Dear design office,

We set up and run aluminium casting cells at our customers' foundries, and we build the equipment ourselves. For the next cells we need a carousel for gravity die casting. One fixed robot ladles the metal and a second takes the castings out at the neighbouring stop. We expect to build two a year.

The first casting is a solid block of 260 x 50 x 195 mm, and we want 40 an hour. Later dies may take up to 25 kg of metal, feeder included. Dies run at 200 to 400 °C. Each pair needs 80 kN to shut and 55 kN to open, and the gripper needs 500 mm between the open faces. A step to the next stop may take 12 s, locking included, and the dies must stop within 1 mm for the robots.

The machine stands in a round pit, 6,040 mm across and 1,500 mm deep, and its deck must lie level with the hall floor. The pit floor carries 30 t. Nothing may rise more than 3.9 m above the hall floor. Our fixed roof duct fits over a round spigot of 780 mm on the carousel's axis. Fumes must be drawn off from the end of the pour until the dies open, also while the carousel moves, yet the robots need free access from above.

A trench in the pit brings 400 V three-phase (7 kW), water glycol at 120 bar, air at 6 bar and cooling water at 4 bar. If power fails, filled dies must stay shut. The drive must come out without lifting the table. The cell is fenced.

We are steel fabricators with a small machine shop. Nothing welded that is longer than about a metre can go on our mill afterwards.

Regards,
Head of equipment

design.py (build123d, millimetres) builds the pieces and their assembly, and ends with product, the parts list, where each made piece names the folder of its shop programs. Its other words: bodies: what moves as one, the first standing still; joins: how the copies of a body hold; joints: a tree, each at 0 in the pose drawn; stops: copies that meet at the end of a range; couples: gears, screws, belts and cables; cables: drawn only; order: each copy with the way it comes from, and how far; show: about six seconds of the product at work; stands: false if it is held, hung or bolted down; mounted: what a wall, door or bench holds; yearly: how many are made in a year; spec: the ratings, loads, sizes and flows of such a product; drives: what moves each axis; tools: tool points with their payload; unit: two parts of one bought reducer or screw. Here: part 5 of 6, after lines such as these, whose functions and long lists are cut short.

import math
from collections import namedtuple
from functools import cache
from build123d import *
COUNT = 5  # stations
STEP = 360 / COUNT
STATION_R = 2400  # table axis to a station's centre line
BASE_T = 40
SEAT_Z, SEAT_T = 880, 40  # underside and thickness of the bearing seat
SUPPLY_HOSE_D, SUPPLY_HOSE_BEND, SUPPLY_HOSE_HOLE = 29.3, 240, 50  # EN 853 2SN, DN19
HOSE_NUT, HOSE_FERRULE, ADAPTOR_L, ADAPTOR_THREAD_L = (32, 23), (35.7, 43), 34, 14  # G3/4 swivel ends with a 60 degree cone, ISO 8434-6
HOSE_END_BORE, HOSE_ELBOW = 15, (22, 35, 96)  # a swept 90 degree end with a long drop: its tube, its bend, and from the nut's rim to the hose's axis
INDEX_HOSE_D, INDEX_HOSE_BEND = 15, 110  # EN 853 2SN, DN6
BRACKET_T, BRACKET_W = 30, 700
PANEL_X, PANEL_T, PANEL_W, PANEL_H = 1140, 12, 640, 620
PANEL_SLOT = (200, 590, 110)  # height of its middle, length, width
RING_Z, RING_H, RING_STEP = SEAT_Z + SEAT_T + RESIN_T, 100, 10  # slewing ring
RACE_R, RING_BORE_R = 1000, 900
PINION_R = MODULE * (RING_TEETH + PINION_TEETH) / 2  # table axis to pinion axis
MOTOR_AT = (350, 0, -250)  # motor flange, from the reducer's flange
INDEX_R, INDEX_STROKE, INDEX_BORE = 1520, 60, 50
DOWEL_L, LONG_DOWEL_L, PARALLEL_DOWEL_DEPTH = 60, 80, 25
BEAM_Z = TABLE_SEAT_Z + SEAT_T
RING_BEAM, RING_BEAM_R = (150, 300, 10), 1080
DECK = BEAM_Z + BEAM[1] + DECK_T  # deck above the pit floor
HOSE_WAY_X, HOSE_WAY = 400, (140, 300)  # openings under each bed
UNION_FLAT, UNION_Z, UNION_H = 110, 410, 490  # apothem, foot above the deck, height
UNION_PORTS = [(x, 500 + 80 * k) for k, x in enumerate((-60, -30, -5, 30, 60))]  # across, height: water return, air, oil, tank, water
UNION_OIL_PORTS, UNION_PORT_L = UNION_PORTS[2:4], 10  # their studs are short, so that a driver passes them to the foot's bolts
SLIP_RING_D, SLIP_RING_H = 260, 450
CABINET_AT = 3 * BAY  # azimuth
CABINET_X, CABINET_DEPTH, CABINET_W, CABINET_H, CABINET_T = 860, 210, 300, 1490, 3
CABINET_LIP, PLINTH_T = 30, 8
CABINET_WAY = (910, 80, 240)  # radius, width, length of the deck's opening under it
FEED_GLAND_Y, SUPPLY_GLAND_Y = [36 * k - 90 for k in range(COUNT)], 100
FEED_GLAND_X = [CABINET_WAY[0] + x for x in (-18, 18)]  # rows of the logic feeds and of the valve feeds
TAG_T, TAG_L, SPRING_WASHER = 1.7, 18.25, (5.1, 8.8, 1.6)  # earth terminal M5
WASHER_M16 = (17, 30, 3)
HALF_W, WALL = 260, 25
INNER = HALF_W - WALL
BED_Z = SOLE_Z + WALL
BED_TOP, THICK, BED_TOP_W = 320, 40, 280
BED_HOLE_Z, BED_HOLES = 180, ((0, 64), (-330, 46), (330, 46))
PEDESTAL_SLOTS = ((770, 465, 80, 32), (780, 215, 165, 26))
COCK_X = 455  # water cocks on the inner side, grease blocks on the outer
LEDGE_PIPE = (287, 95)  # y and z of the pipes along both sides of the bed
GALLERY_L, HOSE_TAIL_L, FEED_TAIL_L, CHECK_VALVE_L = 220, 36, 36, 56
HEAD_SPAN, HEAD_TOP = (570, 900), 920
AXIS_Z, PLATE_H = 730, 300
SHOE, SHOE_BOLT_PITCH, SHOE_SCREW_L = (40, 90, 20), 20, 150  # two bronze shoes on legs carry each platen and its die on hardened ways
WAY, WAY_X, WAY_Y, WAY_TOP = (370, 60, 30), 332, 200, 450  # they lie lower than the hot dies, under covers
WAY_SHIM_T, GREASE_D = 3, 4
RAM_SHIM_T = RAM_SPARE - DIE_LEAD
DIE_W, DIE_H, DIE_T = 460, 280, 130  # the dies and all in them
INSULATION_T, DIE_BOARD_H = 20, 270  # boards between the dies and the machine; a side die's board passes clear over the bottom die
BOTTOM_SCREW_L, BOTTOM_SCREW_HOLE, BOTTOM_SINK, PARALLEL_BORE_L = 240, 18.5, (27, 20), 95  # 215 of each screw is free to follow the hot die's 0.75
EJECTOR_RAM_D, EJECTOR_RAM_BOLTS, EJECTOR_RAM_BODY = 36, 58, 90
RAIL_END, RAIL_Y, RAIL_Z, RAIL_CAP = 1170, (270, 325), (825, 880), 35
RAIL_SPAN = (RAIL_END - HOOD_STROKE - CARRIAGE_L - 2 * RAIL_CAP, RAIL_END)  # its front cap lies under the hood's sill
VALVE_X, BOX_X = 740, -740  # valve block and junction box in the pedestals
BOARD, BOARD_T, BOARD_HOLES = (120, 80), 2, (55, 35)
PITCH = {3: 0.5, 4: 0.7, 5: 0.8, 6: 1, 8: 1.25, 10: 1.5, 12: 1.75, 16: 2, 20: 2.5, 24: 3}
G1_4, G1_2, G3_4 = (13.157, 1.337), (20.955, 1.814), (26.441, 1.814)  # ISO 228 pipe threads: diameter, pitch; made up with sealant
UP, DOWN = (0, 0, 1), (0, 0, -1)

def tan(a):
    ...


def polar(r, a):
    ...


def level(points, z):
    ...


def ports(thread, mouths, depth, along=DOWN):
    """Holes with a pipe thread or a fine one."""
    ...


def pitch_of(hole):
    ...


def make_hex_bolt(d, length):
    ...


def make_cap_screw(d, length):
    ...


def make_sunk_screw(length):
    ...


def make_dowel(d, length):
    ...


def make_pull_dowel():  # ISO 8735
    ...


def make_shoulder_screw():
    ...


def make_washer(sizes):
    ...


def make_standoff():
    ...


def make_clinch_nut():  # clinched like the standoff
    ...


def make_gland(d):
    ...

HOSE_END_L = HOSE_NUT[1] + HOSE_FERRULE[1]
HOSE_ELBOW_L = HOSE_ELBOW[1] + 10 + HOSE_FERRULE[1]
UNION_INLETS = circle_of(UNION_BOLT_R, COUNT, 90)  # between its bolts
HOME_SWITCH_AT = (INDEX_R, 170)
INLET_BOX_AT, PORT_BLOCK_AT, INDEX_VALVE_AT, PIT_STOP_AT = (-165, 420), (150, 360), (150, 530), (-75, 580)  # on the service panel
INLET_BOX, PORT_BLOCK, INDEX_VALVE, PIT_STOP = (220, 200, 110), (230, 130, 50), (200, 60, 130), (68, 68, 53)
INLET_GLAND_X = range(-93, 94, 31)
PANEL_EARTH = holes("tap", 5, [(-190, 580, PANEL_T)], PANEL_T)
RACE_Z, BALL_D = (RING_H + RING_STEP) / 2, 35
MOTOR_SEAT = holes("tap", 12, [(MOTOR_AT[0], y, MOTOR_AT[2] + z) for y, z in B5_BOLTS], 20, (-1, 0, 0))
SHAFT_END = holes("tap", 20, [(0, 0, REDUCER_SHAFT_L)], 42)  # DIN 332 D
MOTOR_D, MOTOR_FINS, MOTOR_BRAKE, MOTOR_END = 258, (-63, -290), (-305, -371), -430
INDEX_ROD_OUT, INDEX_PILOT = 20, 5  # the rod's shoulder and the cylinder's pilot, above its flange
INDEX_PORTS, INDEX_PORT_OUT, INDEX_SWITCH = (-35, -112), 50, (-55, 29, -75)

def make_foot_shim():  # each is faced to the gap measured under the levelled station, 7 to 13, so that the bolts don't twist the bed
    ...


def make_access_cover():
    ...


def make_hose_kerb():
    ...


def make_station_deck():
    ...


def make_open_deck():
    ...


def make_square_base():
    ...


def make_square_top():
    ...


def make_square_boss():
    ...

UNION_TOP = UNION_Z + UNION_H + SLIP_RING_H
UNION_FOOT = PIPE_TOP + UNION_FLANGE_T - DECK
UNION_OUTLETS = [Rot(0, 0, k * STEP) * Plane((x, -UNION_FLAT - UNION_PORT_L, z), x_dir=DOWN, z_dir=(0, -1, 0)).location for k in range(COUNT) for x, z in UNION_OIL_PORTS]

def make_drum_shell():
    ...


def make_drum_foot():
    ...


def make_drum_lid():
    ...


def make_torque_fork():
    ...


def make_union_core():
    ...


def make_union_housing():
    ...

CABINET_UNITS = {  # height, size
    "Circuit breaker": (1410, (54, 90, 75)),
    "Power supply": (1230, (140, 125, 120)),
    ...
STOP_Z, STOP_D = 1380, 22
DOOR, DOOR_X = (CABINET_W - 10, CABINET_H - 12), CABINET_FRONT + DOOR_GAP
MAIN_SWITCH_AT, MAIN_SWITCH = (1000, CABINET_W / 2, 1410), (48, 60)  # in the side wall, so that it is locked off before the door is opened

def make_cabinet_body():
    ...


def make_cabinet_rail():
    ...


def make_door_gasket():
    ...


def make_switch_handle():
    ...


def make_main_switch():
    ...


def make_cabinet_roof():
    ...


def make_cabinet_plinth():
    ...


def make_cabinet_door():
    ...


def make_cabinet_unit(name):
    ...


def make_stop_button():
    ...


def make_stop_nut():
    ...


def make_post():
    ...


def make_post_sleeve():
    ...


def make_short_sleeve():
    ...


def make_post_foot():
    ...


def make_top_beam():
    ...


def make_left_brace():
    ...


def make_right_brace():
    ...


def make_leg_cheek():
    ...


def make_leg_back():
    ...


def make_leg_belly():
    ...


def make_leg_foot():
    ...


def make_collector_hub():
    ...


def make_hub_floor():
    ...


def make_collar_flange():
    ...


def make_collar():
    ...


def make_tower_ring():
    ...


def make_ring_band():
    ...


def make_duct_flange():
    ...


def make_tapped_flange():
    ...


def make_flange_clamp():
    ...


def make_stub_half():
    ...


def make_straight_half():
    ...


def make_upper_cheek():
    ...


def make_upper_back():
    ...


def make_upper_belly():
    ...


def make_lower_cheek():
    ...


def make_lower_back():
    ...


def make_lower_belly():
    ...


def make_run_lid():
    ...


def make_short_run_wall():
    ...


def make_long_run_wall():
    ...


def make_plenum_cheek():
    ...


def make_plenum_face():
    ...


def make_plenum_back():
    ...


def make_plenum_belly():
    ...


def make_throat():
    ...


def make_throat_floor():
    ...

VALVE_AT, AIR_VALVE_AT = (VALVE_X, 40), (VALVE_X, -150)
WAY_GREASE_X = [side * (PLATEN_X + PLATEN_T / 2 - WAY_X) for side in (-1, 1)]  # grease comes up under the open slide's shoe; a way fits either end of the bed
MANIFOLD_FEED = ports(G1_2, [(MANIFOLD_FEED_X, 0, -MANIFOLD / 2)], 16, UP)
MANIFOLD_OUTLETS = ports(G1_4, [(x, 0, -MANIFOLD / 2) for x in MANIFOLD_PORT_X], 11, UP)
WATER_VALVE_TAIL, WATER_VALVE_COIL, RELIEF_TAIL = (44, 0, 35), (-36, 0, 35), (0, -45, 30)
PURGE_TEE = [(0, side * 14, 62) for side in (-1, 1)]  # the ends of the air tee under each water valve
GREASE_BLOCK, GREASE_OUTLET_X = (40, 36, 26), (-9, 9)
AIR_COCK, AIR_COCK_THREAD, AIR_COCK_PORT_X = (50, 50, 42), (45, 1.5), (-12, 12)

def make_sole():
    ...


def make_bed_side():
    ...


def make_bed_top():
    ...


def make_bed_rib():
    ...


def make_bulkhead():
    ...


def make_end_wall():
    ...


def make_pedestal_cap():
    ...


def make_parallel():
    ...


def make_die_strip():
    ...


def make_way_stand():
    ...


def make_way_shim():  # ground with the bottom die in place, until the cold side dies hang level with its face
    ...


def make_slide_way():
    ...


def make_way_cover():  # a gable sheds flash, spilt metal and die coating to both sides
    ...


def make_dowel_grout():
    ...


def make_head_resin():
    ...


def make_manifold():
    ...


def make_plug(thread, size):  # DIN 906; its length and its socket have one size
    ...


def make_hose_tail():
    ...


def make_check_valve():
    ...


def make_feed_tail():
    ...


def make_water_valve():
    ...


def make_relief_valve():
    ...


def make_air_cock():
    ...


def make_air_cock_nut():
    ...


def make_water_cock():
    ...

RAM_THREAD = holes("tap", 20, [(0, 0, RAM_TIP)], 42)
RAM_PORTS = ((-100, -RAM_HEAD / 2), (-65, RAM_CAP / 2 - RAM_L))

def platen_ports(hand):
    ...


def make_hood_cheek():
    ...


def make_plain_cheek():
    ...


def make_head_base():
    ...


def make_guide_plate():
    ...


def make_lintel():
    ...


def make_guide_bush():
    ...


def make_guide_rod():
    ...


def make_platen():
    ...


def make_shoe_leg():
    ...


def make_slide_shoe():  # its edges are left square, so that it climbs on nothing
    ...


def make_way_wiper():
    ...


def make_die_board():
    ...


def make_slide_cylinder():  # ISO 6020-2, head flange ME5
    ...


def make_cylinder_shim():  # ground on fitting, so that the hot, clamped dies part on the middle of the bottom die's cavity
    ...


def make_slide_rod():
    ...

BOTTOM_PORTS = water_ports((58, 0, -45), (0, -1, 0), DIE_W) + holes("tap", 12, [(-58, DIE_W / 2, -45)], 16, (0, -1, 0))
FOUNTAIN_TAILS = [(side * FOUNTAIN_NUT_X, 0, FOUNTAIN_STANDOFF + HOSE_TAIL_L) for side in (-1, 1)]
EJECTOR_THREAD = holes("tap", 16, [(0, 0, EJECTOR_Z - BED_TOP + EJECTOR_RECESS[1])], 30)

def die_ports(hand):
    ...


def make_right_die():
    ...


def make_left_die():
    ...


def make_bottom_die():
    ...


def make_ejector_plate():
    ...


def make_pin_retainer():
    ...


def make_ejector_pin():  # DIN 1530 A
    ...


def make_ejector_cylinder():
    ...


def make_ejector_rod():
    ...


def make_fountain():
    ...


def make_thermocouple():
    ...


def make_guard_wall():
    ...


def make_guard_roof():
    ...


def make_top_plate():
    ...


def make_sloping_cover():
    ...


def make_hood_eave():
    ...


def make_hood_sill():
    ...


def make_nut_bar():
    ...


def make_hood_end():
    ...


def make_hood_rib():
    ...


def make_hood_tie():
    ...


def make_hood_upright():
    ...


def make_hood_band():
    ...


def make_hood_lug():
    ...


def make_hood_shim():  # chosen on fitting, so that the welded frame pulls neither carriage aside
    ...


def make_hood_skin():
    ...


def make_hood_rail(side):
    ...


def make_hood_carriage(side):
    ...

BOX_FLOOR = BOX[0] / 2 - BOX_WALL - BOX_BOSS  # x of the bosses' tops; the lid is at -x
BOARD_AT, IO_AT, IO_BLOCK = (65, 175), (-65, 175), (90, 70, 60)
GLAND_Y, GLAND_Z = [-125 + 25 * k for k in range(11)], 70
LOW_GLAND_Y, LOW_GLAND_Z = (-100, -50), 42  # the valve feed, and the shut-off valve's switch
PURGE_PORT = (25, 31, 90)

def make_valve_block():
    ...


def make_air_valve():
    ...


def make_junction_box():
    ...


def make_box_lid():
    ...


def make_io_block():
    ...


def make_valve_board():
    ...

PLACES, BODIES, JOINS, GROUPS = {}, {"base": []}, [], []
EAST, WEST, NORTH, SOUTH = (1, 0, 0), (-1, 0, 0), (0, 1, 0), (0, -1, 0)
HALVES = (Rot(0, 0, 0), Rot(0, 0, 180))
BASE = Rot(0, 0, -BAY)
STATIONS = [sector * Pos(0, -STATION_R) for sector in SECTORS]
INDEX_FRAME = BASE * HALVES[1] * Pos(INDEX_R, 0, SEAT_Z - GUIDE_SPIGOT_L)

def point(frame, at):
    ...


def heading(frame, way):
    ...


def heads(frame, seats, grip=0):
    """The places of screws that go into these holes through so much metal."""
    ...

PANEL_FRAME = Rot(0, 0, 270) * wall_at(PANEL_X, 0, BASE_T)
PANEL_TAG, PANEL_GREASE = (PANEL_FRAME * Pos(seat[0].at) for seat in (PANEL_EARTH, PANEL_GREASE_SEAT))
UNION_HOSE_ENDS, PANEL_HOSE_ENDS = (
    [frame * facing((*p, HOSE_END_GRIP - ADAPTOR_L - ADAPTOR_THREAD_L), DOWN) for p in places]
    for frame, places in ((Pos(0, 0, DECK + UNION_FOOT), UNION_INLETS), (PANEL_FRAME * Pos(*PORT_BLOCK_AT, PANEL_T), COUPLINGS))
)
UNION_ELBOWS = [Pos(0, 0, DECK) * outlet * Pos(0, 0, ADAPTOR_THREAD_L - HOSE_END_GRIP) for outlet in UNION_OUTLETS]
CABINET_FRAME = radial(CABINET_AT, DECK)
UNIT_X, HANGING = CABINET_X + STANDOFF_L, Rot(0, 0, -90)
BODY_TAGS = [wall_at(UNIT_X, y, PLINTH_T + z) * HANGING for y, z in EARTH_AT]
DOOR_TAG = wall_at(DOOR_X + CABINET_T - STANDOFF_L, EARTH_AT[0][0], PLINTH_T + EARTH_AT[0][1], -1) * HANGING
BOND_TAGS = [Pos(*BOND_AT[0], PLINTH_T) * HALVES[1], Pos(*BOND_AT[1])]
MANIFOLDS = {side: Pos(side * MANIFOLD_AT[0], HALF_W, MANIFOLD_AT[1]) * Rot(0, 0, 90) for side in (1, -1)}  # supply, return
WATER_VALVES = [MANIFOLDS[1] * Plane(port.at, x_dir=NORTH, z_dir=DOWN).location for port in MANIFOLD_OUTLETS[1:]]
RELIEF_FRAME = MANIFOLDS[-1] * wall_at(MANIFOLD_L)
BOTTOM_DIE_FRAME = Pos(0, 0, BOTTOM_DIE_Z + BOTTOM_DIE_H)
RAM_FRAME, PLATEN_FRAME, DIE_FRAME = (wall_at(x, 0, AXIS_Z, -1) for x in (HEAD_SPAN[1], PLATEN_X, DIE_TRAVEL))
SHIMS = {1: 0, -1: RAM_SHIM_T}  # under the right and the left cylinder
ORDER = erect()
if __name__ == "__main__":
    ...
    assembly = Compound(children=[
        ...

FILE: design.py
        *[at * make_station_deck() for at in PLACES["Station deck"]],  # Station deck
        *[at * make_hose_kerb() for at in PLACES["Hose kerb"]],  # Hose kerb
        *[at * make_open_deck() for at in PLACES["Open deck"]],  # Open deck
        *[at * make_sunk_screw(35) for at in PLACES["Countersunk screw M12x35"]],  # Countersunk screw M12x35
        *[at * make_access_cover() for at in PLACES["Access cover"]],  # Access cover
        *[at * make_union_core() for at in PLACES["Union core"]],  # Union core
        *[at * make_union_housing() for at in PLACES["Union housing"]],  # Union housing
        *[at * make_hex_bolt(12, 60) for at in PLACES["Bolt M12x60"]],  # Bolt M12x60
        *[at * make_drum_foot() for at in PLACES["Drum foot"]],  # Drum foot
        *[at * make_drum_shell() for at in PLACES["Drum shell"]],  # Drum shell
        *[at * make_drum_lid() for at in PLACES["Drum lid"]],  # Drum lid
        *[at * make_torque_fork() for at in PLACES["Torque fork"]],  # Torque fork
        *[at * make_hex_bolt(10, 25) for at in PLACES["Bolt M10x25"]],  # Bolt M10x25
        *[at * make_cabinet_body() for at in PLACES["Cabinet body"]],  # Cabinet body
        *[at * make_standoff() for at in PLACES["Standoff"]],  # Standoff
        *[at * make_clinch_nut() for at in PLACES["Clinch nut"]],  # Clinch nut
        *[at * make_cabinet_rail() for at in PLACES["Cabinet rail"]],  # Cabinet rail
        *[at * make_cabinet_plinth() for at in PLACES["Cabinet plinth"]],  # Cabinet plinth
        *[at * make_cabinet_roof() for at in PLACES["Cabinet roof"]],  # Cabinet roof
        *[at * make_switch_handle() for at in PLACES["Switch handle"]],  # Switch handle
        *[at * make_main_switch() for at in PLACES["Main switch"]],  # Main switch
        *[at * make_gland(20) for at in PLACES["Feed gland"]],  # Feed gland
        *[at * make_gland(25) for at in PLACES["Supply gland"]],  # Supply gland
        *[at * make_cabinet_unit("Circuit breaker") for at in PLACES["Circuit breaker"]],  # Circuit breaker
        *[at * make_cabinet_unit("Power supply") for at in PLACES["Power supply"]],  # Power supply
        *[at * make_cabinet_unit("Safety relay") for at in PLACES["Safety relay"]],  # Safety relay
        *[at * make_cabinet_unit("Bus switch") for at in PLACES["Bus switch"]],  # Bus switch
        *[at * make_cabinet_unit("Fuse block") for at in PLACES["Fuse block"]],  # Fuse block
        *[at * make_cabinet_unit("Logic fuse block") for at in PLACES["Logic fuse block"]],  # Logic fuse block
        *[at * make_cabinet_door() for at in PLACES["Cabinet door"]],  # Cabinet door
        *[at * make_door_gasket() for at in PLACES["Door gasket"]],  # Door gasket
        *[at * make_stop_button() for at in PLACES["Stop button"]],  # Stop button
        *[at * make_stop_nut() for at in PLACES["Stop nut"]],  # Stop nut
        *[at * make_hex_bolt(12, 25) for at in PLACES["Bolt M12x25"]],  # Bolt M12x25
        *[at * make_square_base() for at in PLACES["Square base"]],  # Square base
        *[at * make_square_top() for at in PLACES["Square top"]],  # Square top
        *[at * make_square_boss() for at in PLACES["Square boss"]],  # Square boss
        *[at * make_washer(WASHER_M16) for at in PLACES["Washer M16"]],  # Washer M16
        *[at * make_hex_bolt(16, 80) for at in PLACES["Bolt M16x80"]],  # Bolt M16x80
        *[at * make_sole() for at in PLACES["Sole"]],  # Sole
        *[at * make_bed_side() for at in PLACES["Bed side"]],  # Bed side
        *[at * make_bed_rib() for at in PLACES["Bed rib"]],  # Bed rib
        *[at * make_bed_top() for at in PLACES["Bed top"]],  # Bed top
        *[at * make_parallel() for at in PLACES["Parallel"]],  # Parallel
        *[at * make_bulkhead() for at in PLACES["Bulkhead"]],  # Bulkhead
        *[at * make_end_wall() for at in PLACES["End wall"]],  # End wall
        *[at * make_pedestal_cap() for at in PLACES["Pedestal cap"]],  # Pedestal cap
        *[at * make_way_stand() for at in PLACES["Way stand"]],  # Way stand
        *[at * make_way_shim() for at in PLACES["Way shim"]],  # Way shim
        *[at * make_slide_way() for at in PLACES["Slide way"]],  # Slide way
        *[at * make_cap_screw(10, 40) for at in PLACES["Screw M10x40"]],  # Screw M10x40
        *[at * make_manifold() for at in PLACES["Manifold"]],  # Manifold
        *[at * make_plug(G1_2, 10) for at in PLACES["Manifold plug"]],  # Manifold plug
        *[at * make_relief_valve() for at in PLACES["Relief valve"]],  # Relief valve
        *[at * make_feed_tail() for at in PLACES["Feed tail"]],  # Feed tail
        *[at * make_hose_tail() for at in PLACES["Hose tail"]],  # Hose tail
        *[at * make_check_valve() for at in PLACES["Check valve"]],  # Check valve
        *[at * make_water_valve() for at in PLACES["Water valve"]],  # Water valve
        *[at * make_water_cock() for at in PLACES["Water cock"]],  # Water cock
        *[at * make_air_cock() for at in PLACES["Air cock"]],  # Air cock
        *[at * make_air_cock_nut() for at in PLACES["Air cock nut"]],  # Air cock nut
        *[at * make_valve_block() for at in PLACES["Valve block"]],  # Valve block
        *[at * make_hex_bolt(8, 40) for at in PLACES["Bolt M8x40"]],  # Bolt M8x40
        *[at * make_air_valve() for at in PLACES["Air valve"]],  # Air valve
        *[at * make_junction_box() for at in PLACES["Junction box"]],  # Junction box
        *[at * make_valve_board() for at in PLACES["Valve board"]],  # Valve board
        *[at * make_cap_screw(3, 8) for at in PLACES["Screw M3x8"]],  # Screw M3x8
        *[at * make_io_block() for at in PLACES["IO block"]],  # IO block
        *[at * make_cap_screw(4, 10) for at in PLACES["Screw M4x10"]],  # Screw M4x10
        *[at * make_box_lid() for at in PLACES["Box lid"]],  # Box lid
        *[at * make_cap_screw(5, 12) for at in PLACES["Screw M5x12"]],  # Screw M5x12
        *[at * make_ejector_cylinder() for at in PLACES["Ejector cylinder"]],  # Ejector cylinder

        *[at * make_ejector_rod() for at in PLACES["Ejector rod"]],  # Ejector rod
        *[at * make_cap_screw(12, 35) for at in PLACES["Screw M12x35"]],  # Screw M12x35
        *[at * make_ejector_plate() for at in PLACES["Ejector plate"]],  # Ejector plate
        *[at * make_ejector_pin() for at in PLACES["Ejector pin"]],  # Ejector pin
        *[at * make_pin_retainer() for at in PLACES["Pin retainer"]],  # Pin retainer
        *[at * make_cap_screw(10, 25) for at in PLACES["Screw M10x25"]],  # Screw M10x25
        *[at * make_cap_screw(16, 40) for at in PLACES["Screw M16x40"]],  # Screw M16x40
        *[at * make_dowel(16, 60) for at in PLACES["Dowel 16x60"]],  # Dowel 16x60
        *[at * make_dowel(16, LONG_DOWEL_L) for at in PLACES["Dowel 16x80"]],  # Dowel 16x80
        *[at * make_die_strip() for at in PLACES["Die strip"]],  # Die strip
        *[at * make_bottom_die() for at in PLACES["Bottom die"]],  # Bottom die
        *[at * make_cap_screw(16, BOTTOM_SCREW_L) for at in PLACES["Screw M16x240"]],  # Screw M16x240
        *[at * make_fountain() for at in PLACES["Water fountain"]],  # Water fountain
        *[at * make_plug(G3_4, 12) for at in PLACES["Gallery plug"]],  # Gallery plug
        *[at * make_thermocouple() for at in PLACES["Thermocouple"]],  # Thermocouple
        *[at * make_head_base() for at in PLACES["Head base"]],  # Head base
        *[at * make_guide_plate() for at in PLACES["Guide plate"]],  # Guide plate
        *[at * make_lintel() for at in PLACES["Lintel"]],  # Lintel
        *[at * make_hood_cheek() for at in PLACES["Hood cheek"]],  # Hood cheek
        *[at * make_guide_bush() for at in PLACES["Guide bush"]],  # Guide bush
        *[at * make_slide_cylinder() for at in PLACES["Slide cylinder"]],  # Slide cylinder
        *[at * make_slide_rod() for at in PLACES["Slide rod"]],  # Slide rod
        *[at * make_cap_screw(16, 90) for at in PLACES["Screw M16x90"]],  # Screw M16x90
        *[at * make_platen() for at in PLACES["Platen"]],  # Platen
        *[at * make_slide_shoe() for at in PLACES["Slide shoe"]],  # Slide shoe
        *[at * make_shoe_leg() for at in PLACES["Shoe leg"]],  # Shoe leg
        *[at * make_way_wiper() for at in PLACES["Way wiper"]],  # Way wiper
        *[at * make_cap_screw(4, 16) for at in PLACES["Screw M4x16"]],  # Screw M4x16
        *[at * make_cap_screw(8, SHOE_SCREW_L) for at in PLACES["Screw M8x150"]],  # Screw M8x150
        *[at * make_die_board() for at in PLACES["Die board"]],  # Die board
        *[at * make_guide_rod() for at in PLACES["Guide rod"]],  # Guide rod
        *[at * make_cap_screw(20, 80) for at in PLACES["Screw M20x80"]],  # Screw M20x80
        *[at * make_shoulder_screw() for at in PLACES["Shoulder screw"]],  # Shoulder screw
        *[at * make_right_die() for at in PLACES["Right die"]],  # Right die
        *[at * make_head_resin() for at in PLACES["Head resin bed"]],  # Head resin bed
        *[at * make_hex_bolt(24, 80) for at in PLACES["Bolt M24x80"]],  # Bolt M24x80
        *[at * make_pull_dowel() for at in PLACES["Pull dowel"]],  # Pull dowel
        *[at * make_way_cover() for at in PLACES["Way cover"]],  # Way cover
        *[at * make_foot_shim() for at in PLACES["Foot shim"]],  # Foot shim
        *[at * make_dowel_grout() for at in PLACES["Dowel grout"]],  # Dowel grout
        *[at * make_hex_bolt(24, 70) for at in PLACES["Bolt M24x70"]],  # Bolt M24x70
        *[at * make_guard_wall() for at in PLACES["Guard wall"]],  # Guard wall
        *[at * make_guard_roof() for at in PLACES["Guard roof"]],  # Guard roof
        *[at * make_plain_cheek() for at in PLACES["Plain cheek"]],  # Plain cheek
        *[at * make_cylinder_shim() for at in PLACES["Cylinder shim"]],  # Cylinder shim
        *[at * make_left_die() for at in PLACES["Left die"]],  # Left die
        *[at * make_top_plate() for at in PLACES["Top plate"]],  # Top plate
        *[at * make_sloping_cover() for at in PLACES["Sloping cover"]],  # Sloping cover
        *[at * make_throat_floor() for at in PLACES["Throat floor"]],  # Throat floor
        *[at * make_throat() for at in PLACES["Throat"]],  # Throat
        *[at * make_plenum_face() for at in PLACES["Plenum face"]],  # Plenum face
        *[at * make_plenum_belly() for at in PLACES["Plenum belly"]],  # Plenum belly
        *[at * make_plenum_back() for at in PLACES["Plenum back"]],  # Plenum back
        *[at * make_plenum_cheek() for at in PLACES["Plenum cheek"]],  # Plenum cheek
        *[at * make_tapped_flange() for at in PLACES["Tapped flange"]],  # Tapped flange
        *[at * make_cap_screw(12, 25) for at in PLACES["Screw M12x25"]],  # Screw M12x25
        *[at * make_hood_rail(-1) for at in PLACES["Hood cylinder"]],  # Hood cylinder
        *[at * make_hood_carriage(-1) for at in PLACES["Hood cylinder carriage"]],  # Hood cylinder carriage
        *[at * make_hood_rail(1) for at in PLACES["Hood guide"]],  # Hood guide
        *[at * make_hood_carriage(1) for at in PLACES["Hood guide carriage"]],  # Hood guide carriage
        *[at * make_hood_end() for at in PLACES["Hood end"]],  # Hood end
        *[at * make_hood_rib() for at in PLACES["Hood rib"]],  # Hood rib
        *[at * make_hood_tie() for at in PLACES["Hood tie"]],  # Hood tie
        *[at * make_hood_lug() for at in PLACES["Hood lug"]],  # Hood lug
        *[at * make_hood_eave() for at in PLACES["Hood eave"]],  # Hood eave
        *[at * make_hood_upright() for at in PLACES["Hood upright"]],  # Hood upright
        *[at * make_hood_band() for at in PLACES["Hood band"]],  # Hood band
        *[at * make_hood_sill() for at in PLACES["Hood sill"]],  # Hood sill
        *[at * make_nut_bar() for at in PLACES["Nut bar"]],  # Nut bar
        *[at * make_hood_skin() for at in PLACES["Hood skin"]],  # Hood skin
        *[at * make_hood_shim() for at in PLACES["Hood shim"]],  # Hood shim
        *[at * make_hex_bolt(8, 30) for at in PLACES["Bolt M8x30"]],  # Bolt M8x30
        *[at * make_top_beam() for at in PLACES["Top beam"]],  # Top beam
        *[at * make_post() for at in PLACES["Post"]],  # Post
        *[at * make_post_sleeve() for at in PLACES["Post sleeve"]],  # Post sleeve
        *[at * make_post_foot() for at in PLACES["Post foot"]],  # Post foot
        *[at * make_short_sleeve() for at in PLACES["Short sleeve"]],  # Short sleeve
        *[at * make_left_brace() for at in PLACES["Left brace"]],  # Left brace
        *[at * make_right_brace() for at in PLACES["Right brace"]],  # Right brace
        *[at * make_collector_hub() for at in PLACES["Collector hub"]],  # Collector hub
        *[at * make_hub_floor() for at in PLACES["Hub floor"]],  # Hub floor
        *[at * make_leg_belly() for at in PLACES["Leg belly"]],  # Leg belly
        *[at * make_leg_back() for at in PLACES["Leg back"]],  # Leg back
        *[at * make_leg_cheek() for at in PLACES["Leg cheek"]],  # Leg cheek
        *[at * make_leg_foot() for at in PLACES["Leg foot"]],  # Leg foot
        *[at * make_tower_ring() for at in PLACES["Tower ring"]],  # Tower ring
        *[at * make_ring_band() for at in PLACES["Ring band"]],  # Ring band
        *[at * make_collar_flange() for at in PLACES["Collar flange"]],  # Collar flange
        *[at * make_collar() for at in PLACES["Collar"]],  # Collar
        *[at * make_stub_half() for at in PLACES["Stub half"]],  # Stub half
        *[at * make_duct_flange() for at in PLACES["Duct flange"]],  # Duct flange
        *[at * make_straight_half() for at in PLACES["Straight half"]],  # Straight half
        *[at * make_run_lid() for at in PLACES["Run lid"]],  # Run lid
        *[at * make_short_run_wall() for at in PLACES["Short run wall"]],  # Short run wall
        *[at * make_long_run_wall() for at in PLACES["Long run wall"]],  # Long run wall
        *[at * make_upper_cheek() for at in PLACES["Upper cheek"]],  # Upper cheek
        *[at * make_upper_back() for at in PLACES["Upper back"]],  # Upper back
        *[at * make_upper_belly() for at in PLACES["Upper belly"]],  # Upper belly
        *[at * make_lower_cheek() for at in PLACES["Lower cheek"]],  # Lower cheek
        *[at * make_lower_back() for at in PLACES["Lower back"]],  # Lower back
        *[at * make_lower_belly() for at in PLACES["Lower belly"]],  # Lower belly
        *[at * make_flange_clamp() for at in PLACES["Flange clamp"]],  # Flange clamp
    ])

# ---------------------------------------------------------------- cables and hoses
# Supplies, all from the plant's control cabinet and power pack, which stand off the machine and fuse each of them:
#   400 V 3~ 16 A from the inverter: inlet box, motor cable 4 x 4 mm2 with its earth core, table motor (11 A, 17 A peak)
#   230 V 0.5 A from the brake contactor: inlet box, brake cable, spring brake
#   24 V 4 A: inlet box, then encoder (inverter's input), home switch and the index cylinder's two switches (PLC inputs)
#   24 V 2 A through the plant's safety relay: inlet box, index valve (PLC outputs, two coils of 1.3 A, one at a time)
#   400 V 3~ 3 A, earth, fieldbus, both stop channels and the gates' release: inlet box, the slip ring's own lead down the standpipe, slip ring, the table cabinet's main switch and 6 A breaker
#   24 V 40 A from the table cabinet's power supply, whose 0 V is earthed and never switched, in two rails:
#     logic rail, on through every stop: the safety relay's own supply; logic fuse block (4 A each), bus switch, and a feed with fieldbus to each junction box, 1.5 A
#     valve rail, through the safety relay's contactors: fuse block (16 A each), and a feed of 2.5 mm2 with two feedback cores to each junction box, 4.5 A
#   on the logic rail the I/O block reads 8 end switches, the shut-off valve's switch and 3 thermocouples, and switches three water valves (0.25 A) and the purge valve (0.1 A)
#   on the valve rail it switches the hood valve's two coils (0.1 A) and drives the valve board (fused 10 A), whose seven high-side switches (fused 2 A each) feed
#     six oil valve coils (1.3 A each, three at a time) and the shut-off valve (0.3 A); every coil's other end lies on 0 V, so an earth fault starts nothing
#   a second contact of each shut-off valve's switch, shut only when the valve is, lies in series in the safety relay's feedback loop:
#     until all five have shut, the relay neither unlocks the fence's gates nor resets
#   base, cabinet, door and table each have an earth screw; the table's earth crosses the slip ring, not the bearing
#   the stop buttons in the pit and on the cabinet lie in one circuit with those of the fence and the console, which stand off the machine
#   a stop cuts the inverter's torque, the index valve and the valve rail, and starts nothing: the brake holds the table, each hood valve springs to its blocked centre,
#     each oil valve to a centre that shuts P and drains A and B, so that its pilot check valves seat and hold the cylinder,
#     and each station's shut-off valve blocks its oil and vents the valve block
#   for work in the dies, the valve block's ball valve and the venting air cock are padlocked
#   water glycol 120 bar, air 6 bar and cooling water with rust inhibitor 4 bar: port block, five hoses round the standpipe, rotary union, five hoses to each station
#   meter-in throttles set every oil cylinder to 100 mm/s: 47 l/min for a slide, 19 for an ejector and 12 for the index pin
#   oil runs at under 7 m/s: 94 l/min in the DN19 hoses of the union and of a station, 47 in a slide's 16 x 2 tubes, 19 in the ejector's 12 x 1.5
#   water runs through the platens all the time, and through each die while its thermocouple asks; a relief valve lets it past a shut return cock
#   when a die's valve shuts off its water it opens to the purge line: 5 s of air blow the gallery dry, and the check valve in its return keeps it so
# The control lets the table turn only with the pin down, lifts the brake while the pin enters, and lets an ejector rise only between open dies.
# The side dies open together. They are heated by a portable burner before the first pour.
# Dies and hoods close unguarded: the machine runs inside the robot cell's fence, whose gates and pit hatch are in the stop circuit.
CABLES = []
RUBBER, LEAD, AIR, WATER = "black rubber", "dark grey plastic", "blue plastic", "dark green rubber"
PIPE, BRAID, EARTH = "zinc steel", "stainless steel", "#8fb82a plastic"  # steel tube; braided hose or lead near the dies
RED_PIPE, CONDUIT = "#a83c34 paint", "#8a4a3c plastic"
LOW = -70  # height of the runs under the deck
PIPE_SLOT = (720, PEDESTAL_SLOTS[1][1])  # where pipes pass the pedestals' lower slots


def lay(d, finish, frame, points, body="table", bend=0):
    """A run along straight lines, with bends of three diameters and more."""
    points = [Vector(*p) for p in points]
    ways = [(b - a).normalized() for a, b in zip(points, points[1:])]
    through = [(points[0], ways[0])]
    for corner, before, after in zip(points[1:], ways, ways[1:]):
        cut = max(bend, 3.1 * d) * tan(before.get_angle(after) / 2)
        through += [(corner - before * cut, before), (corner + after * cut, after)] if cut > 0.5 else []
    through.append((points[-1], ways[-1]))
    CABLES.append({"d": d, "finish": finish, "through": [[body, point(frame, at), heading(frame, way)] for at, way in through]})


def hang(d, finish, frame, through):
    """A free loop; each of its points names the body that carries it."""
    CABLES.append({"d": d, "finish": finish, "through": [[body, point(frame, at), heading(frame, Vector(*way).normalized())] for body, at, way in through]})


def barrel(tag, beyond=0):
    """Where the wire leaves an earth terminal."""
    return point(tag, (TAG_L + beyond, 0, 2.75))


def lay_base():
    def panel(x, y, z):
        return point(PANEL_FRAME, (x, y, PANEL_T + z))

    gland_y, slot_y = INLET_BOX_AT[1] - INLET_BOX[1] / 2 - 20, PANEL_SLOT[0]
    glands = [INLET_BOX_AT[0] + x for x in INLET_GLAND_X]
    x, low = glands[6], BASE_T + slot_y
    lay(16, LEAD, BASE, [panel(x, gland_y, 55), panel(x, slot_y, 55), panel(x, slot_y, -90), (0, -700, low), (0, 0, low), (0, 0, DECK + UNION_FOOT)], "base")
    risers = sorted(point(BASE.inverse() * end, (0, 0, HOSE_END_L)) for end in UNION_HOSE_ENDS)
    for end, (x, y, z) in zip(PANEL_HOSE_ENDS, risers):  # through the manhole, and up through both bridges
        lay(SUPPLY_HOSE_D, RUBBER, BASE, [point(end, (0, 0, HOSE_END_L)), point(end, (0, 0, HOSE_END_L + 60)), (x, y, low + 60), (x, y, z)], "base", SUPPLY_HOSE_BEND)
    motor, high = PINION_R + MOTOR_AT[0], SEAT_Z - BRACKET_T + MOTOR_AT[2]
    ends = (  # size, gland, end, how far out it lies on the floor
        (6, 0, point(BASE.inverse() * INDEX_FRAME, INDEX_SWITCH), 1370),  # index switches
        (6, 1, (-INDEX_R, -HOME_SWITCH_AT[1] - 34, SEAT_Z + 25), 1400),  # home switch
        (8, 3, (motor - MOTOR_END + 38, -55, high), 1460),  # encoder
        (8, 4, (motor + 175, -188, high), 1430),  # brake
        (16, 5, (motor + 115, -188, high), 1400),  # motor
    )
    for d, k, (x, y, z), out in ends:
        start = panel(glands[k], gland_y, 55)
        lay(d, LEAD, BASE, [start, (*start[:2], BASE_T + 12), (start[0], -1330, BASE_T + 12), (start[0] + math.copysign(120, x), -out, d / 2), (x, -out, d / 2), (x, y - 200, d / 2), (x, y - 200, z), (x, y, z)], "base")
    x, y, _ = PANEL_EARTH[0].at + Vector(TAG_L + 30, 0)
    lay(4, EARTH, BASE, [barrel(PANEL_TAG), panel(x, y, 2.75), panel(x, y - 30, 20), panel(x, INLET_BOX_AT[1] + INLET_BOX[1] / 2, 20)], "base")
    x, y = PIT_STOP_AT
    lay(6, LEAD, BASE, [panel(x, y - PIT_STOP[1] / 2, 25), panel(x, INLET_BOX_AT[1] + INLET_BOX[1] / 2 + 10, 25)], "base")
    for k, across in enumerate(GREASE_OUTLET_X):  # grease to two ports of the raceway; the ring's teeth are greased by brush
        x, y, z = point(PANEL_GREASE, (across, GREASE_BLOCK[1] / 2 + 10, GREASE_BLOCK[2] / 2))
        inside, race = -150 + 15 * k, RING_Z + RACE_Z
        run = [(x, y, z), (x, y, 700), (x, -1080, 700), (inside, -1000, 480), (inside, -700, 480), (inside, -700, race)]
        lay(GREASE_D, PIPE, BASE, run + [(*polar(r, 70 * k - 120), race) for r in (820, RING_BORE_R)], "base")
    (x, y), coil = INDEX_VALVE_AT, INDEX_VALVE[2] - 25
    lay(6, LEAD, BASE, [panel(glands[2], gland_y, 55), panel(glands[2], gland_y - 30, 55), panel(glands[2], gland_y - 30, 150), panel(0, gland_y - 30, 150), panel(0, y, 150), panel(0, y, coil), panel(x - 95, y, coil)], "base")
    for k, z in enumerate(INDEX_PORTS):
        across, out, port = x + 40 * k - 20, 1540 + 30 * k, point(BASE.inverse() * INDEX_FRAME, (0, INDEX_PORT_OUT, z))
        lay(12, PIPE, BASE, [panel(across, PORT_BLOCK_AT[1] + PORT_BLOCK[1] / 2, 20), panel(across, y - INDEX_VALVE[1] / 2, 20)], "base")
        top, turn = panel(across, y + 220, 20), port[1] - 300 + 60 * k
        run = [(across, -out, top[2]), (across, -out, 25), (port[0] - 40 - 20 * k, -out, 25), (port[0] - 40 - 20 * k, turn, 25), (port[0], turn, port[2]), port]
        lay(INDEX_HOSE_D, RUBBER, BASE, [panel(across, y + INDEX_VALVE[1] / 2, 20), top, *run], "base", INDEX_HOSE_BEND)


def lay_cabinet():
    way, top, y = CABINET_WAY[0], UNION_TOP - 300, SUPPLY_GLAND_Y
    units = [(PLINTH_T + z, size) for z, size in CABINET_UNITS.values()]
    (breaker, size), relay = units[0], units[2][0]
    run = [(SLIP_RING_D / 2 + 15, 0, top), (235, 0, top), (235, 0, LOW), (600, 0, LOW), (760, y, LOW), (way, y, LOW)]
    (side, length), (x, wall, z) = MAIN_SWITCH, MAIN_SWITCH_AT
    switch, z = wall - CABINET_T - length / 2, PLINTH_T + z
    lay(16, LEAD, CABINET_FRAME, [*run, (way, y, 200), (way, 128, 500), (way, 128, z - 130), (x, switch, z - 80), (x, switch, z - side / 2)])
    lay(10, LEAD, CABINET_FRAME, [(x - side / 2, switch, z + 10), (way, switch, z + 10), (way, size[0] / 2, z + 10)])
    for (high, upper), (low, lower) in zip(units, units[1:3]):  # breaker, power supply, safety relay
        lay(10, LEAD, CABINET_FRAME, [(way - 10, 0, high - upper[1] / 2), (way - 10, 0, low + lower[1] / 2)])
    links = (  # from side to side: size, units, distance from the axis, side
        (8, "Safety relay", "Fuse block", way + 26, -1),  # valve rail
        (5, "Safety relay", "Fuse block", way + 26, 1),  # feedback loop
        (8, "Power supply", "Logic fuse block", way - 22, 1),  # logic rail
        (8, "Bus switch", "Logic fuse block", way - 22, -1),  # fieldbus, and the switch's own supply
    )
    for d, *names, x, side in links:
        start, end = ((x, side * CABINET_UNITS[name][1][0] / 2, PLINTH_T + CABINET_UNITS[name][0] - 20) for name in names)
        lay(d, LEAD, CABINET_FRAME, [start, (x, side * 130, start[2]), (x, side * 130, end[2]), end])
    lay(4, EARTH, CABINET_FRAME, [barrel(BODY_TAGS[1]), barrel(BODY_TAGS[1], 30), (way - 6, 122, breaker - 170)])  # the supply's earth core, from where it leaves the sheath
    lay(4, EARTH, CABINET_FRAME, [barrel(BODY_TAGS[0]), barrel(BODY_TAGS[0], 70), (way + 20, -110, 1000), (way + 80, -110, 1000), barrel(DOOR_TAG, 70), barrel(DOOR_TAG)])  # with slack for the door
    lay(4, EARTH, CABINET_FRAME, [barrel(BOND_TAGS[0]), barrel(BOND_TAGS[0], 30), barrel(BOND_TAGS[1], 12), barrel(BOND_TAGS[1])])
    button = PLINTH_T + STOP_Z
    lay(6, LEAD, CABINET_FRAME, [(DOOR_X + CABINET_T - 47, 0, button), (1004, 0, button), (1004, 0, relay), (UNIT_X + units[2][1][2], 0, relay)])


def gland(k, to):
    """From the units in a junction box out through one of its glands."""
    x, y = (BOX_X + 15, IO_AT[0] - 41 + 9 * k) if to == "io" else (BOX_X + BOX_FLOOR - 9, BOARD_AT[0] + 8)
    low = BED_Z + (IO_AT[1] - IO_BLOCK[1] / 2 if to == "io" else BOARD_AT[1] - BOARD[1] / 2)
    return [(x, y, low), *[(x, y, low - 20)] * (to == "io"), (x, GLAND_Y[k], BED_Z + GLAND_Z), (-590, GLAND_Y[k], BED_Z + GLAND_Z)]


def low_gland(k):
    """From the I/O block's terminals out through a gland of the lower row."""
    x, y, z = BOX_X - 2, LOW_GLAND_Y[k], BED_Z + LOW_GLAND_Z
    return [(x, y, BED_Z + IO_AT[1] - IO_BLOCK[1] / 2 + 16), (x, y, z), (-590, y, z)]


def lay_feeds(k):
    """From the union and the cabinet under the deck into a station."""
    frame, (slot_x, slot_z) = STATIONS[k], PIPE_SLOT
    ends = (
        (18, WATER, [(-COCK_X, 100, BED_HOLE_Z), (-COCK_X, INNER - 12, BED_HOLE_Z)]),
        (10, AIR, [(-350, -125, slot_z), (-560, -205, slot_z), (-slot_x, -205, slot_z), (-slot_x, -INNER - 10, slot_z)]),
        (18, WATER, [(COCK_X, 100, BED_HOLE_Z), (COCK_X, INNER - 12, BED_HOLE_Z)]),
    )
    for (across, z), (d, finish, end) in zip((port for port in UNION_PORTS if port not in UNION_OIL_PORTS), ends):
        x, y, _ = end[0]
        drop = [(across, STATION_R - UNION_FLAT - UNION_PORT_L, z), (across, STATION_R - 235, z), (across, STATION_R - 235, LOW - 15), (across, 1500, LOW - 15), (across, 1200, LOW - 15)]
        lay(d, finish, frame, [*drop, (x, 450, LOW - 15), (x, y, LOW - 15), *end])
    resting, x = BEAM_Z + RING_BEAM[1] - DECK + SUPPLY_HOSE_D / 2 + 1, HOSE_WAY_X - 40
    for elbow, (y, dip) in zip(UNION_ELBOWS[2 * k :], ((-50, -215), (-10, -180))):  # oil and tank hang from their elbows, lie on the ring beam, and rise aslant through the hose way
        across, inward, _ = start = point(frame.inverse() * elbow, (HOSE_ELBOW_L, 0, HOSE_ELBOW[2]))
        under = [(across, inward, -135), (across, 1500, resting), (across, 1200, resting), (across + 290, 560, dip + 30), (x, y + 200, dip)]
        lay(SUPPLY_HOSE_D, RUBBER, frame, [start, *under, (x, y, 170), (VALVE_X - 55, y, 170)], bend=SUPPLY_HOSE_BEND)
    back, sweep = frame.inverse() * CABINET_FRAME, (k * STEP - 10 - CABINET_AT + 180) % 360 - 180
    for row, (unit, inside) in enumerate((("Logic fuse block", gland(2, "io")), ("Fuse block", low_gland(0)))):
        (fuses, size), at, z, low = CABINET_UNITS[unit], (FEED_GLAND_X[row], FEED_GLAND_Y[k]), -150 - 15 * (2 * k + row), LOW - 15 * (1 + row)
        start = [(*at, PLINTH_T + fuses - size[1] / 2 + 18), (*at, z), *((*polar(480, sweep * j / 6), z) for j in range(7))]
        _, y, high = inside.pop()
        run = [(-90, 1700, low), (-90, 1200, low), (-HOSE_WAY_X, 700, low - 30), (-HOSE_WAY_X, y, low - 30), (-HOSE_WAY_X, y, high)]
        lay(10, LEAD, frame, [point(back, p) for p in start] + run + inside[::-1])

def lay_station(k):
    frame, bed, near, far = STATIONS[k], BED_Z + GLAND_Z, VALVE_X - 55, VALVE_X + 55
    for side in (-1, 1):
        for j, (y, z) in enumerate(RAM_PORTS):  # oil to the slide cylinders
            x, z = HEAD_SPAN[1] + SHIMS[side] - z + 16 - 32 * j, AXIS_Z + y - 25
            start = [(far, 40 + 30 * j, 190), (1010, 40 + 30 * j, 190)] if side > 0 else [(near, 130 + 22 * j, 200), (near - 30, 130 + 22 * j, 200), (540, 160 + 22 * j, 245), (-1010, 160 + 22 * j, 245)]
            lay(16, PIPE, frame, [*start, (side * (1040 - 30 * j), 50 * j, z), *[(side * 1220, 0, z)] * j, (side * x, 0, z)])
        x, feed = side * COCK_X, point(heads(MANIFOLDS[side], MANIFOLD_FEED)[0], (0, 0, FEED_TAIL_L))  # 13 mm water hoses between cocks and manifolds
        lay(20, WATER, frame, [(x, HALF_W + 28, BED_HOLE_Z + 40), (x, HALF_W + 28, 265), (*feed[:2], feed[2] - 70), feed])
        for across, hand in zip(GREASE_OUTLET_X, (-1, 1)):  # grease round the stands' ends to both ways
            u, out, over, behind = x + side * across, -BED_TOP_W - 10, BED_TOP + 6, side * (540 + across)
            port, y = Vector(side * (WAY_X + WAY_GREASE_X[1]), hand * (WAY_Y - WAY[1] / 2), WAY_TOP - WAY[2] / 2), hand * (WAY_Y - WAY[1] / 2 - 15)
            rise = [(u, -HALF_W - GREASE_BLOCK[2] / 2, BED_HOLE_Z + GREASE_BLOCK[1] / 2 + 10), (u, -HALF_W - GREASE_BLOCK[2] / 2, 230), (u, out, 265), (u, out, over)]
            lay(GREASE_D, RED_PIPE, frame, [*rise, (u, -252 - across, over), (behind, -252 - across, over), (behind, y, over), (behind, y, port.Z), (port.X, y, port.Z), port])
    (ledge, low), (slot_x, slot_z) = LEDGE_PIPE, PIPE_SLOT
    inlet, outlet = ((BED_HOLES[1][0] + x, -ledge, BED_HOLE_Z - AIR_COCK[1] / 2) for x in AIR_COCK_PORT_X)  # air through its cock to the air valve
    lay(10, RED_PIPE, frame, [(-slot_x, -INNER - 10, slot_z), (-slot_x, -ledge, slot_z), (-slot_x, -ledge, low), (*inlet[:2], low), inlet])
    lay(10, RED_PIPE, frame, [outlet, (*outlet[:2], low), (slot_x, -ledge, low), (slot_x, -ledge, slot_z), (slot_x, -205, slot_z), (slot_x, -205, 120), (slot_x, AIR_VALVE_AT[1] - 20, 120)])
    x, y, z = point(RELIEF_FRAME, RELIEF_TAIL)  # from the relief valve to the return hose, behind its cock
    hole = (BED_HOLES[1][0] - 10, BED_HOLE_Z - 10)
    lay(12, RUBBER, frame, [(x, y, z), (x, y, 300), (hole[0], 420, hole[1]), (hole[0], 165, hole[1]), (-COCK_X + 8, 104, 100)])
    for y, z in ((20, 190), (-15, 255)):  # oil to the ejector
        lay(12, PIPE, frame, [(near, 25 + y / 2 + (z > 200) * 45, 200), (520, 25 + y / 2 + (z > 200) * 45, 200), (300, 25 + y / 2 + (z > 200) * 45, z), (150, y, z), (EJECTOR_RAM_BODY / 2, y, z)])
    rail = -sum(RAIL_Y) / 2
    for j, x in enumerate((927, 937)):  # air to the two ports in the hood cylinder's rear cap
        cap = (RAIL_SPAN[1] - RAIL_CAP / 2, rail - 8 + 16 * j)
        lay(8, AIR, frame, [(VALVE_X + 45, AIR_VALVE_AT[1] + 20 * j - 10, 148), (850, AIR_VALVE_AT[1] + 20 * j - 10, 170), (x, AIR_VALVE_AT[1] + 20 * j - 10, 170), (x, -200, 770), (x, cap[1], 770), (*cap, 770), (*cap, RAIL_Z[0])])
    socket = (HEAD_SPAN[1] + 240, 0, AXIS_Z - 80)
    lay(5, LEAD, frame, gland(0, "io") + [(-480, -190, bed), (560, -190, bed), (820, -185, 200), (946, -185, 200), (946, -200, 790), (946, rail, 790), (946, rail, RAIL_Z[0])])  # the hood's reed switches
    lay(5, LEAD, frame, gland(1, "io") + [(-480, -100, bed), (820, -100, 165), (980, -100, 165), (980, -40, 570), (socket[0], 0, 570), socket])  # end switches, right slide
    lay(5, LEAD, frame, gland(3, "io") + [(0, GLAND_Y[3], bed), (0, GLAND_Y[3], BED_TOP - 150)])  # end switches, ejector
    lay(5, LEAD, frame, gland(4, "io") + [(-590, GLAND_Y[4], 230), (-590, -180, 230), (-980, -180, 230), (-980, -40, 570), (-socket[0] - RAM_SHIM_T, 0, 570), (-socket[0] - RAM_SHIM_T, 0, socket[2])])  # left slide
    lay(5, LEAD, frame, gland(8, "io") + [(-300, 75, 85), (200, 75, 85), (300, -160, 85), (600, -160, 120), (660, -160, 180), (VALVE_X - 43, -160, 180)])  # hood valve and purge valve
    coils = [point(valve, WATER_VALVE_COIL) for valve in WATER_VALVES]
    x, y, z = coils[0]
    out = [(-550, GLAND_Y[9], bed), (-550, GLAND_Y[9], slot_z), (-550, 205, slot_z), (-slot_x, 205, slot_z), (-slot_x, ledge, slot_z), (-slot_x, ledge, low)]
    lay(8, CONDUIT, frame, gland(9, "io") + out + [(x - 45, ledge, low), (x - 45, ledge, 230), (x + 15, y - 80, z - 45), (x + 15, y - 50, z), (x + 15, y - 15, z)])  # water valves
    for (x, y, z), (_, beyond, _) in zip(coils, coils[1:]):
        lay(5, LEAD, frame, [(x, y + 15, z), (x, beyond - 15, z)])
    tees = sorted((point(valve, end) for valve in WATER_VALVES for end in PURGE_TEE), key=lambda p: p[1])
    (x, y, z), slot = point(Pos(*AIR_VALVE_AT, BED_Z), PURGE_PORT), PEDESTAL_SLOTS[0][1]
    u, v, w = tees[-1]  # purge air to the outermost tee, and on from valve to valve; the last tee is plugged
    lay(8, PIPE, frame, [(x, y, z), (x, y, slot), (x, ledge, slot), (x, ledge, w), (u + 75, ledge, w), (u + 75, v + 30, w), (u, v + 30, w), (u, v, w)])
    for start, end in zip(tees[1::2], tees[2::2]):
        lay(8, PIPE, frame, [start, end])
    lay(8, LEAD, frame, gland(10, "board") + [(-500, 190, 110), (520, 190, 110), (600, 110, 240), (near + 20, 110, 240)])  # oil valves and the shut-off valve, in an armoured cable
    switch = (VALVE_X, VALVE_AT[1] + 155, BED_Z + 110)
    lay(5, LEAD, frame, low_gland(1) + [(-520, LOW_GLAND_Y[1], 75), (-520, 205, 75), (560, 205, 75), (600, 205, 115), (680, 205, 115), (VALVE_X, 220, 115), (VALVE_X, 220, switch[2]), switch])  # that valve's switch
    x = BOX_X + BOX_FLOOR - 9
    terminal, bend, _ = (Vector(*p) for p in gland(10, "board"))
    for side in (-1, 1):  # that cable fans out to the board's terminals
        lay(4, LEAD, frame, [tuple(terminal + Vector(0, 24 * side)), tuple((terminal + bend) / 2)])
    for z in (BED_Z + BOARD_AT[1] - 11, BED_Z + BOARD_AT[1] + 17):  # 24 V and the seven signals, from the I/O block to the valve board
        lay(5, LEAD, frame, [(x, IO_AT[0] + IO_BLOCK[0] / 2, z), (x, BOARD_AT[0] - BOARD[0] / 2 + 2, z)])
    dies = {1: (HALVES[0] * DIE_FRAME, die_ports(1), f"right slide {k + 1}"), -1: (HALVES[1] * DIE_FRAME, die_ports(-1), f"left slide {k + 1}"), 0: (BOTTOM_DIE_FRAME, BOTTOM_PORTS, "table")}
    tails = {}
    for j, side in enumerate((1, 0, -1)):  # thermocouples, through the holes in the bed's inner side
        die, seats, body = dies[side]
        fountain, _, probe = heads(die, seats)
        tails[side] = [(body, point(fountain, tail)) for tail in FOUNTAIN_TAILS]
        x, y, tip = side * BED_HOLES[2][0], GLAND_Y[5 + j], point(probe, (0, 0, 35))
        lay(4, BRAID, frame, gland(5 + j, "io") + [(x, y, bed), (x, 130, bed), (x, 190, BED_HOLE_Z), (x, 300, BED_HOLE_Z), (x, 300, 260)])
        CABLES[-1]["through"] += [["table", point(frame, (0.9 * x, 400, 450)), list(UP)], [body, point(frame, tip), heading(frame, SOUTH)]]
    platens = {side: [(dies[side][2], point(heads(end * PLATEN_FRAME, platen_ports(side))[0], tail)) for tail in FOUNTAIN_TAILS] for side, end in zip((1, -1), HALVES)}
    plain, *returns = (("table", point(heads(place, MANIFOLD_OUTLETS)[0], (0, 0, HOSE_TAIL_L))) for place in MANIFOLDS.values())
    returns += [("table", point(valve, (0, 0, CHECK_VALVE_L))) for valve in heads(MANIFOLDS[-1], MANIFOLD_OUTLETS[1:])]
    valves = [("table", point(valve, WATER_VALVE_TAIL)) for valve in WATER_VALVES]
    links = (  # cooling water: both platens in one line, and each die in a line of its own; the loops keep the hose's radius (SAE 100R14-6) over the whole stroke
        (plain, DOWN, [((370, 620, 340), (-2, 1, 3))], platens[1][1], SOUTH),
        (platens[1][0], NORTH, [((0, 640, 800), WEST)], platens[-1][1], SOUTH),
        (platens[-1][0], NORTH, [((-310, 560, 360), (-1, 0, -3))], returns[0], UP),
        (valves[0], WEST, [((220, 520, 540), UP)], tails[1][1], SOUTH),
        (tails[1][0], NORTH, [((100, 480, 370), (-3, -1, -3)), ((-220, 390, 200), (-3, 1, 0))], returns[1], UP),
        (valves[1], WEST, [((200, 530, 470), WEST)], tails[0][1], SOUTH),
        (tails[0][0], NORTH, [((-210, 440, 350), (-3, -2, -2)), ((-470, 520, 250), (-2, 1, 1))], returns[2], UP),
        (valves[2], WEST, [((0, 670, 560), WEST)], tails[-1][1], SOUTH),
        (tails[-1][0], NORTH, [((-370, 570, 210), (-3, 0, -1))], returns[3], UP),
    )
    for start, leaves, between, end, arrives in links:
        hang(12, BRAID, frame, [(*start, leaves), *(("table", *p) for p in between), (*end, arrives)])


lay_base()
lay_cabinet()
for k in range(COUNT):
    lay_feeds(k)
    lay_station(k)

# ---------------------------------------------------------------- product
WHITE, YELLOW, GREY, BRIGHT = "white paint", "#e8c81e paint", "#55565a paint", "steel"  # the white is heat-resistant
PLATE, MILD, THIN = "structural steel S355", "mild steel S235", "steel DC01"
MADE = {
    (PLATE, GREY): "Base ring, Base shell, Base gusset, Base seat, Bridge, Short pipe, Standpipe, Pipe flange, Drive bracket, Index bracket, Bracket rib, Service panel, "
    "Table seat, Table hub, Radial beam, Ring beam, Cross beam, Rim, Station pad, Index socket, Socket lug, Deck centre, Torque fork",
    (MILD, GREY): "Station deck, Open deck, Square base, Square top, Square boss, Top plate, Cabinet plinth, Cabinet body, Cabinet roof, Cabinet rail, Cabinet door, Gear sill, Seam strip, Hose kerb, Access cover",
    (PLATE, WHITE): "Sole, Bed side, Bed rib, Bed top, Bulkhead, End wall, Pedestal cap, Parallel, Way stand, Manifold, Head base, Guide plate, Lintel, Hood cheek, Plain cheek",
    (MILD, WHITE): "Drum foot, Drum shell, Drum lid, Sloping cover, Post, Post sleeve, Short sleeve, Post foot, Left brace, Right brace, "
    "Collector hub, Hub floor, Collar flange, Collar, Leg cheek, Leg back, Leg belly, Leg foot, Tower ring, Ring band, Stub half, Straight half, Duct flange, Tapped flange, "
    "Upper cheek, Upper back, Upper belly, Lower cheek, Lower back, Lower belly, Run lid, Short run wall, Long run wall, Plenum face, Plenum cheek, Plenum back, Plenum belly, Throat, Throat floor, "
    "Hood eave, Hood sill, Hood end, Hood rib, Hood tie, Hood upright, Hood band, Hood skin, Hood lug, Nut bar",
    (MILD, "#6b5c50 paint"): "Top beam",
    (MILD, YELLOW): "Gear guard wall, Gear guard roof, Gear guard foot",
    (MILD, "blackened steel"): "Cylinder shim, Hood shim, Way cover",
    (MILD, BRIGHT): "Levelling shim, Way shim, Foot shim, Socket shim",
    (THIN, YELLOW): "Guard wall, Guard roof",
    ("case-hardening steel 16MnCr5", BRIGHT): "Pinion, Index pin, Index bush, Slide way",
    ("steel C45", "blackened steel"): "Pinion cap, Platen, Shoe leg, Ejector plate, Pin retainer",
    ("alloy steel 42CrMo4", "blackened steel"): "Right die, Left die, Bottom die",
    ("hardened shaft steel", "chrome"): "Guide rod",
    ("cast iron", GREY): "Index guide",
    ("phosphor bronze", "bronze"): "Slide shoe",
    ("FR4", "green plastic"): "Valve board",
}


def tapped(seats):
    return [{"male": False, "d": h.d, "pitch": pitch_of(h), "from": list(h.at), "to": list(h.at + h.along * h.depth)} for h in seats]


def threaded(d, pitch, z0, z1):
    return [{"male": True, "d": d, "pitch": pitch, "from": [0, 0, z0], "to": [0, 0, z1]}]


def adaptor_threads(places, way=DOWN, beyond=ADAPTOR_L):
    return [thread | {"male": True} for thread in tapped(ports(G3_4, [Vector(p) + Vector(way) * beyond for p in places], ADAPTOR_THREAD_L, way))]


def bought(name, grams, finish=BRIGHT, threads=(), material="steel"):
    return {"bought": name, "grams": grams, "finish": finish, "material": material, **({"threads": threads} if threads else {})}


BLUE, BLACK, ALLOY = "#3c5a78 paint", "black paint", "aluminium"
RING = "four-point slewing ring bearing, 2000 race, external gear m14 z160, sealed"
REDUCER = "bevel-helical gearbox reducer 54:1, 4300 N m, shaft 70 x 140, flange FF400, adaptor for IEC 132 B5"
MOTOR = "brake motor IEC 132 B5, 400 V 5.5 kW 1450 rpm, 60 N m spring brake, absolute encoder"
UNION = "rotary union, 5 passages G3/4, 160 bar, with slip ring and flying lead for 400 V 16 A, earth, fieldbus, two stop channels and a release"
INDEX_RAM = "hydraulic cylinder 50/22 x 60, 160 bar, with pilot and end switches"
SLIDE_RAM = "hydraulic cylinder ISO 6020-2 ME5 100/56 x 300, 160 bar, long rod tapped M20, FKM seals, with settable end switches"
EJECTOR_RAM = "hydraulic block cylinder 63/36 x 80, 160 bar, FKM seals, with end switches"
HOOD_RAM, HOOD_GUIDE = "rodless air cylinder 40 x 480 with roller guide for 110 N m and reed switches", "passive guide axis 40 x 480 with roller carriage for 110 N m"
RESIN, BOARD_NAME = "steel-filled epoxy chocking resin, poured", "mica insulating board for dies, 500 C, 20 thick"
ISOLATOR, AIR_ISOLATOR = "three-pole main switch 400 V 16 A with padlock handle, IP65", "venting ball valve G1/4 for air, with padlock lever, for a 46 panel hole"
STOP, STOP_THREAD = "latching mushroom stop switch, two channels, 24 V", {"d": STOP_D, "pitch": 1.5, "from": [0, 0, 0], "to": [0, 0, -13]}
BOUGHT = {
    "Slewing ring inner": bought(RING, 430000),
    "Slewing ring outer": bought(RING, 610000),
    "Reducer case": bought(REDUCER, 140000, BLUE, tapped(MOTOR_SEAT), "cast iron"),
    "Reducer output": bought(REDUCER, 32000, threads=tapped(SHAFT_END)),
    "Reducer input": bought(REDUCER, 7000),
    "Motor housing": bought(MOTOR, 44000, BLUE, material="cast iron"),
    "Motor rotor": bought(MOTOR, 19000),
    "Motor brake": bought(MOTOR, 8000),
    "Motor cowl": bought(MOTOR, 2000, BLUE),
    "Motor encoder": bought(MOTOR, 600, BLACK),
    "Union core": bought(UNION, 98000, threads=adaptor_threads(level(UNION_INLETS, UNION_FOOT)), material="stainless steel"),
    "Union housing": bought(UNION, 95000, BLACK, [thread for at in UNION_OUTLETS for thread in adaptor_threads([at.position], heading(at, UP), 0)], "stainless steel"),
    "Index cylinder": bought(INDEX_RAM, 3800, BLACK),
    "Index rod": bought(INDEX_RAM, 650, "chrome", threaded(16, PITCH[16], INDEX_ROD_OUT, INDEX_ROD_OUT + 22)),
    "Slide cylinder": bought(SLIDE_RAM, 29000, BLACK),
    "Slide rod": bought(SLIDE_RAM, 16000, "chrome", tapped(RAM_THREAD)),
    "Ejector cylinder": bought(EJECTOR_RAM, 9500, BLACK),
    "Ejector rod": bought(EJECTOR_RAM, 1600, "chrome", tapped(EJECTOR_THREAD)),
    "Hood cylinder": bought(HOOD_RAM, 4000, WHITE, material=ALLOY),
    "Hood cylinder carriage": bought(HOOD_RAM, 1100, WHITE, material=ALLOY),
    "Hood guide": bought(HOOD_GUIDE, 3700, WHITE, material=ALLOY),
    "Hood guide carriage": bought(HOOD_GUIDE, 1100, WHITE, material=ALLOY),
    "Ejector pin": bought("ejector pin DIN 1530 A 12 x 200, nitrided, cut to length", 170),
    "Guide bush": bought("flanged guide bush of bronze with graphite plugs and scraper, 50 x 65 x 50, wide play", 620, "bronze", material="bronze"),
    "Die board": bought(f"{BOARD_NAME}, {DIE_W} x {DIE_BOARD_H}", 5200, "#c8b890 plastic", material="mica laminate"),
    "Die strip": bought(f"{BOARD_NAME}, 280 x 60", 680, "#c8b890 plastic", material="mica laminate"),
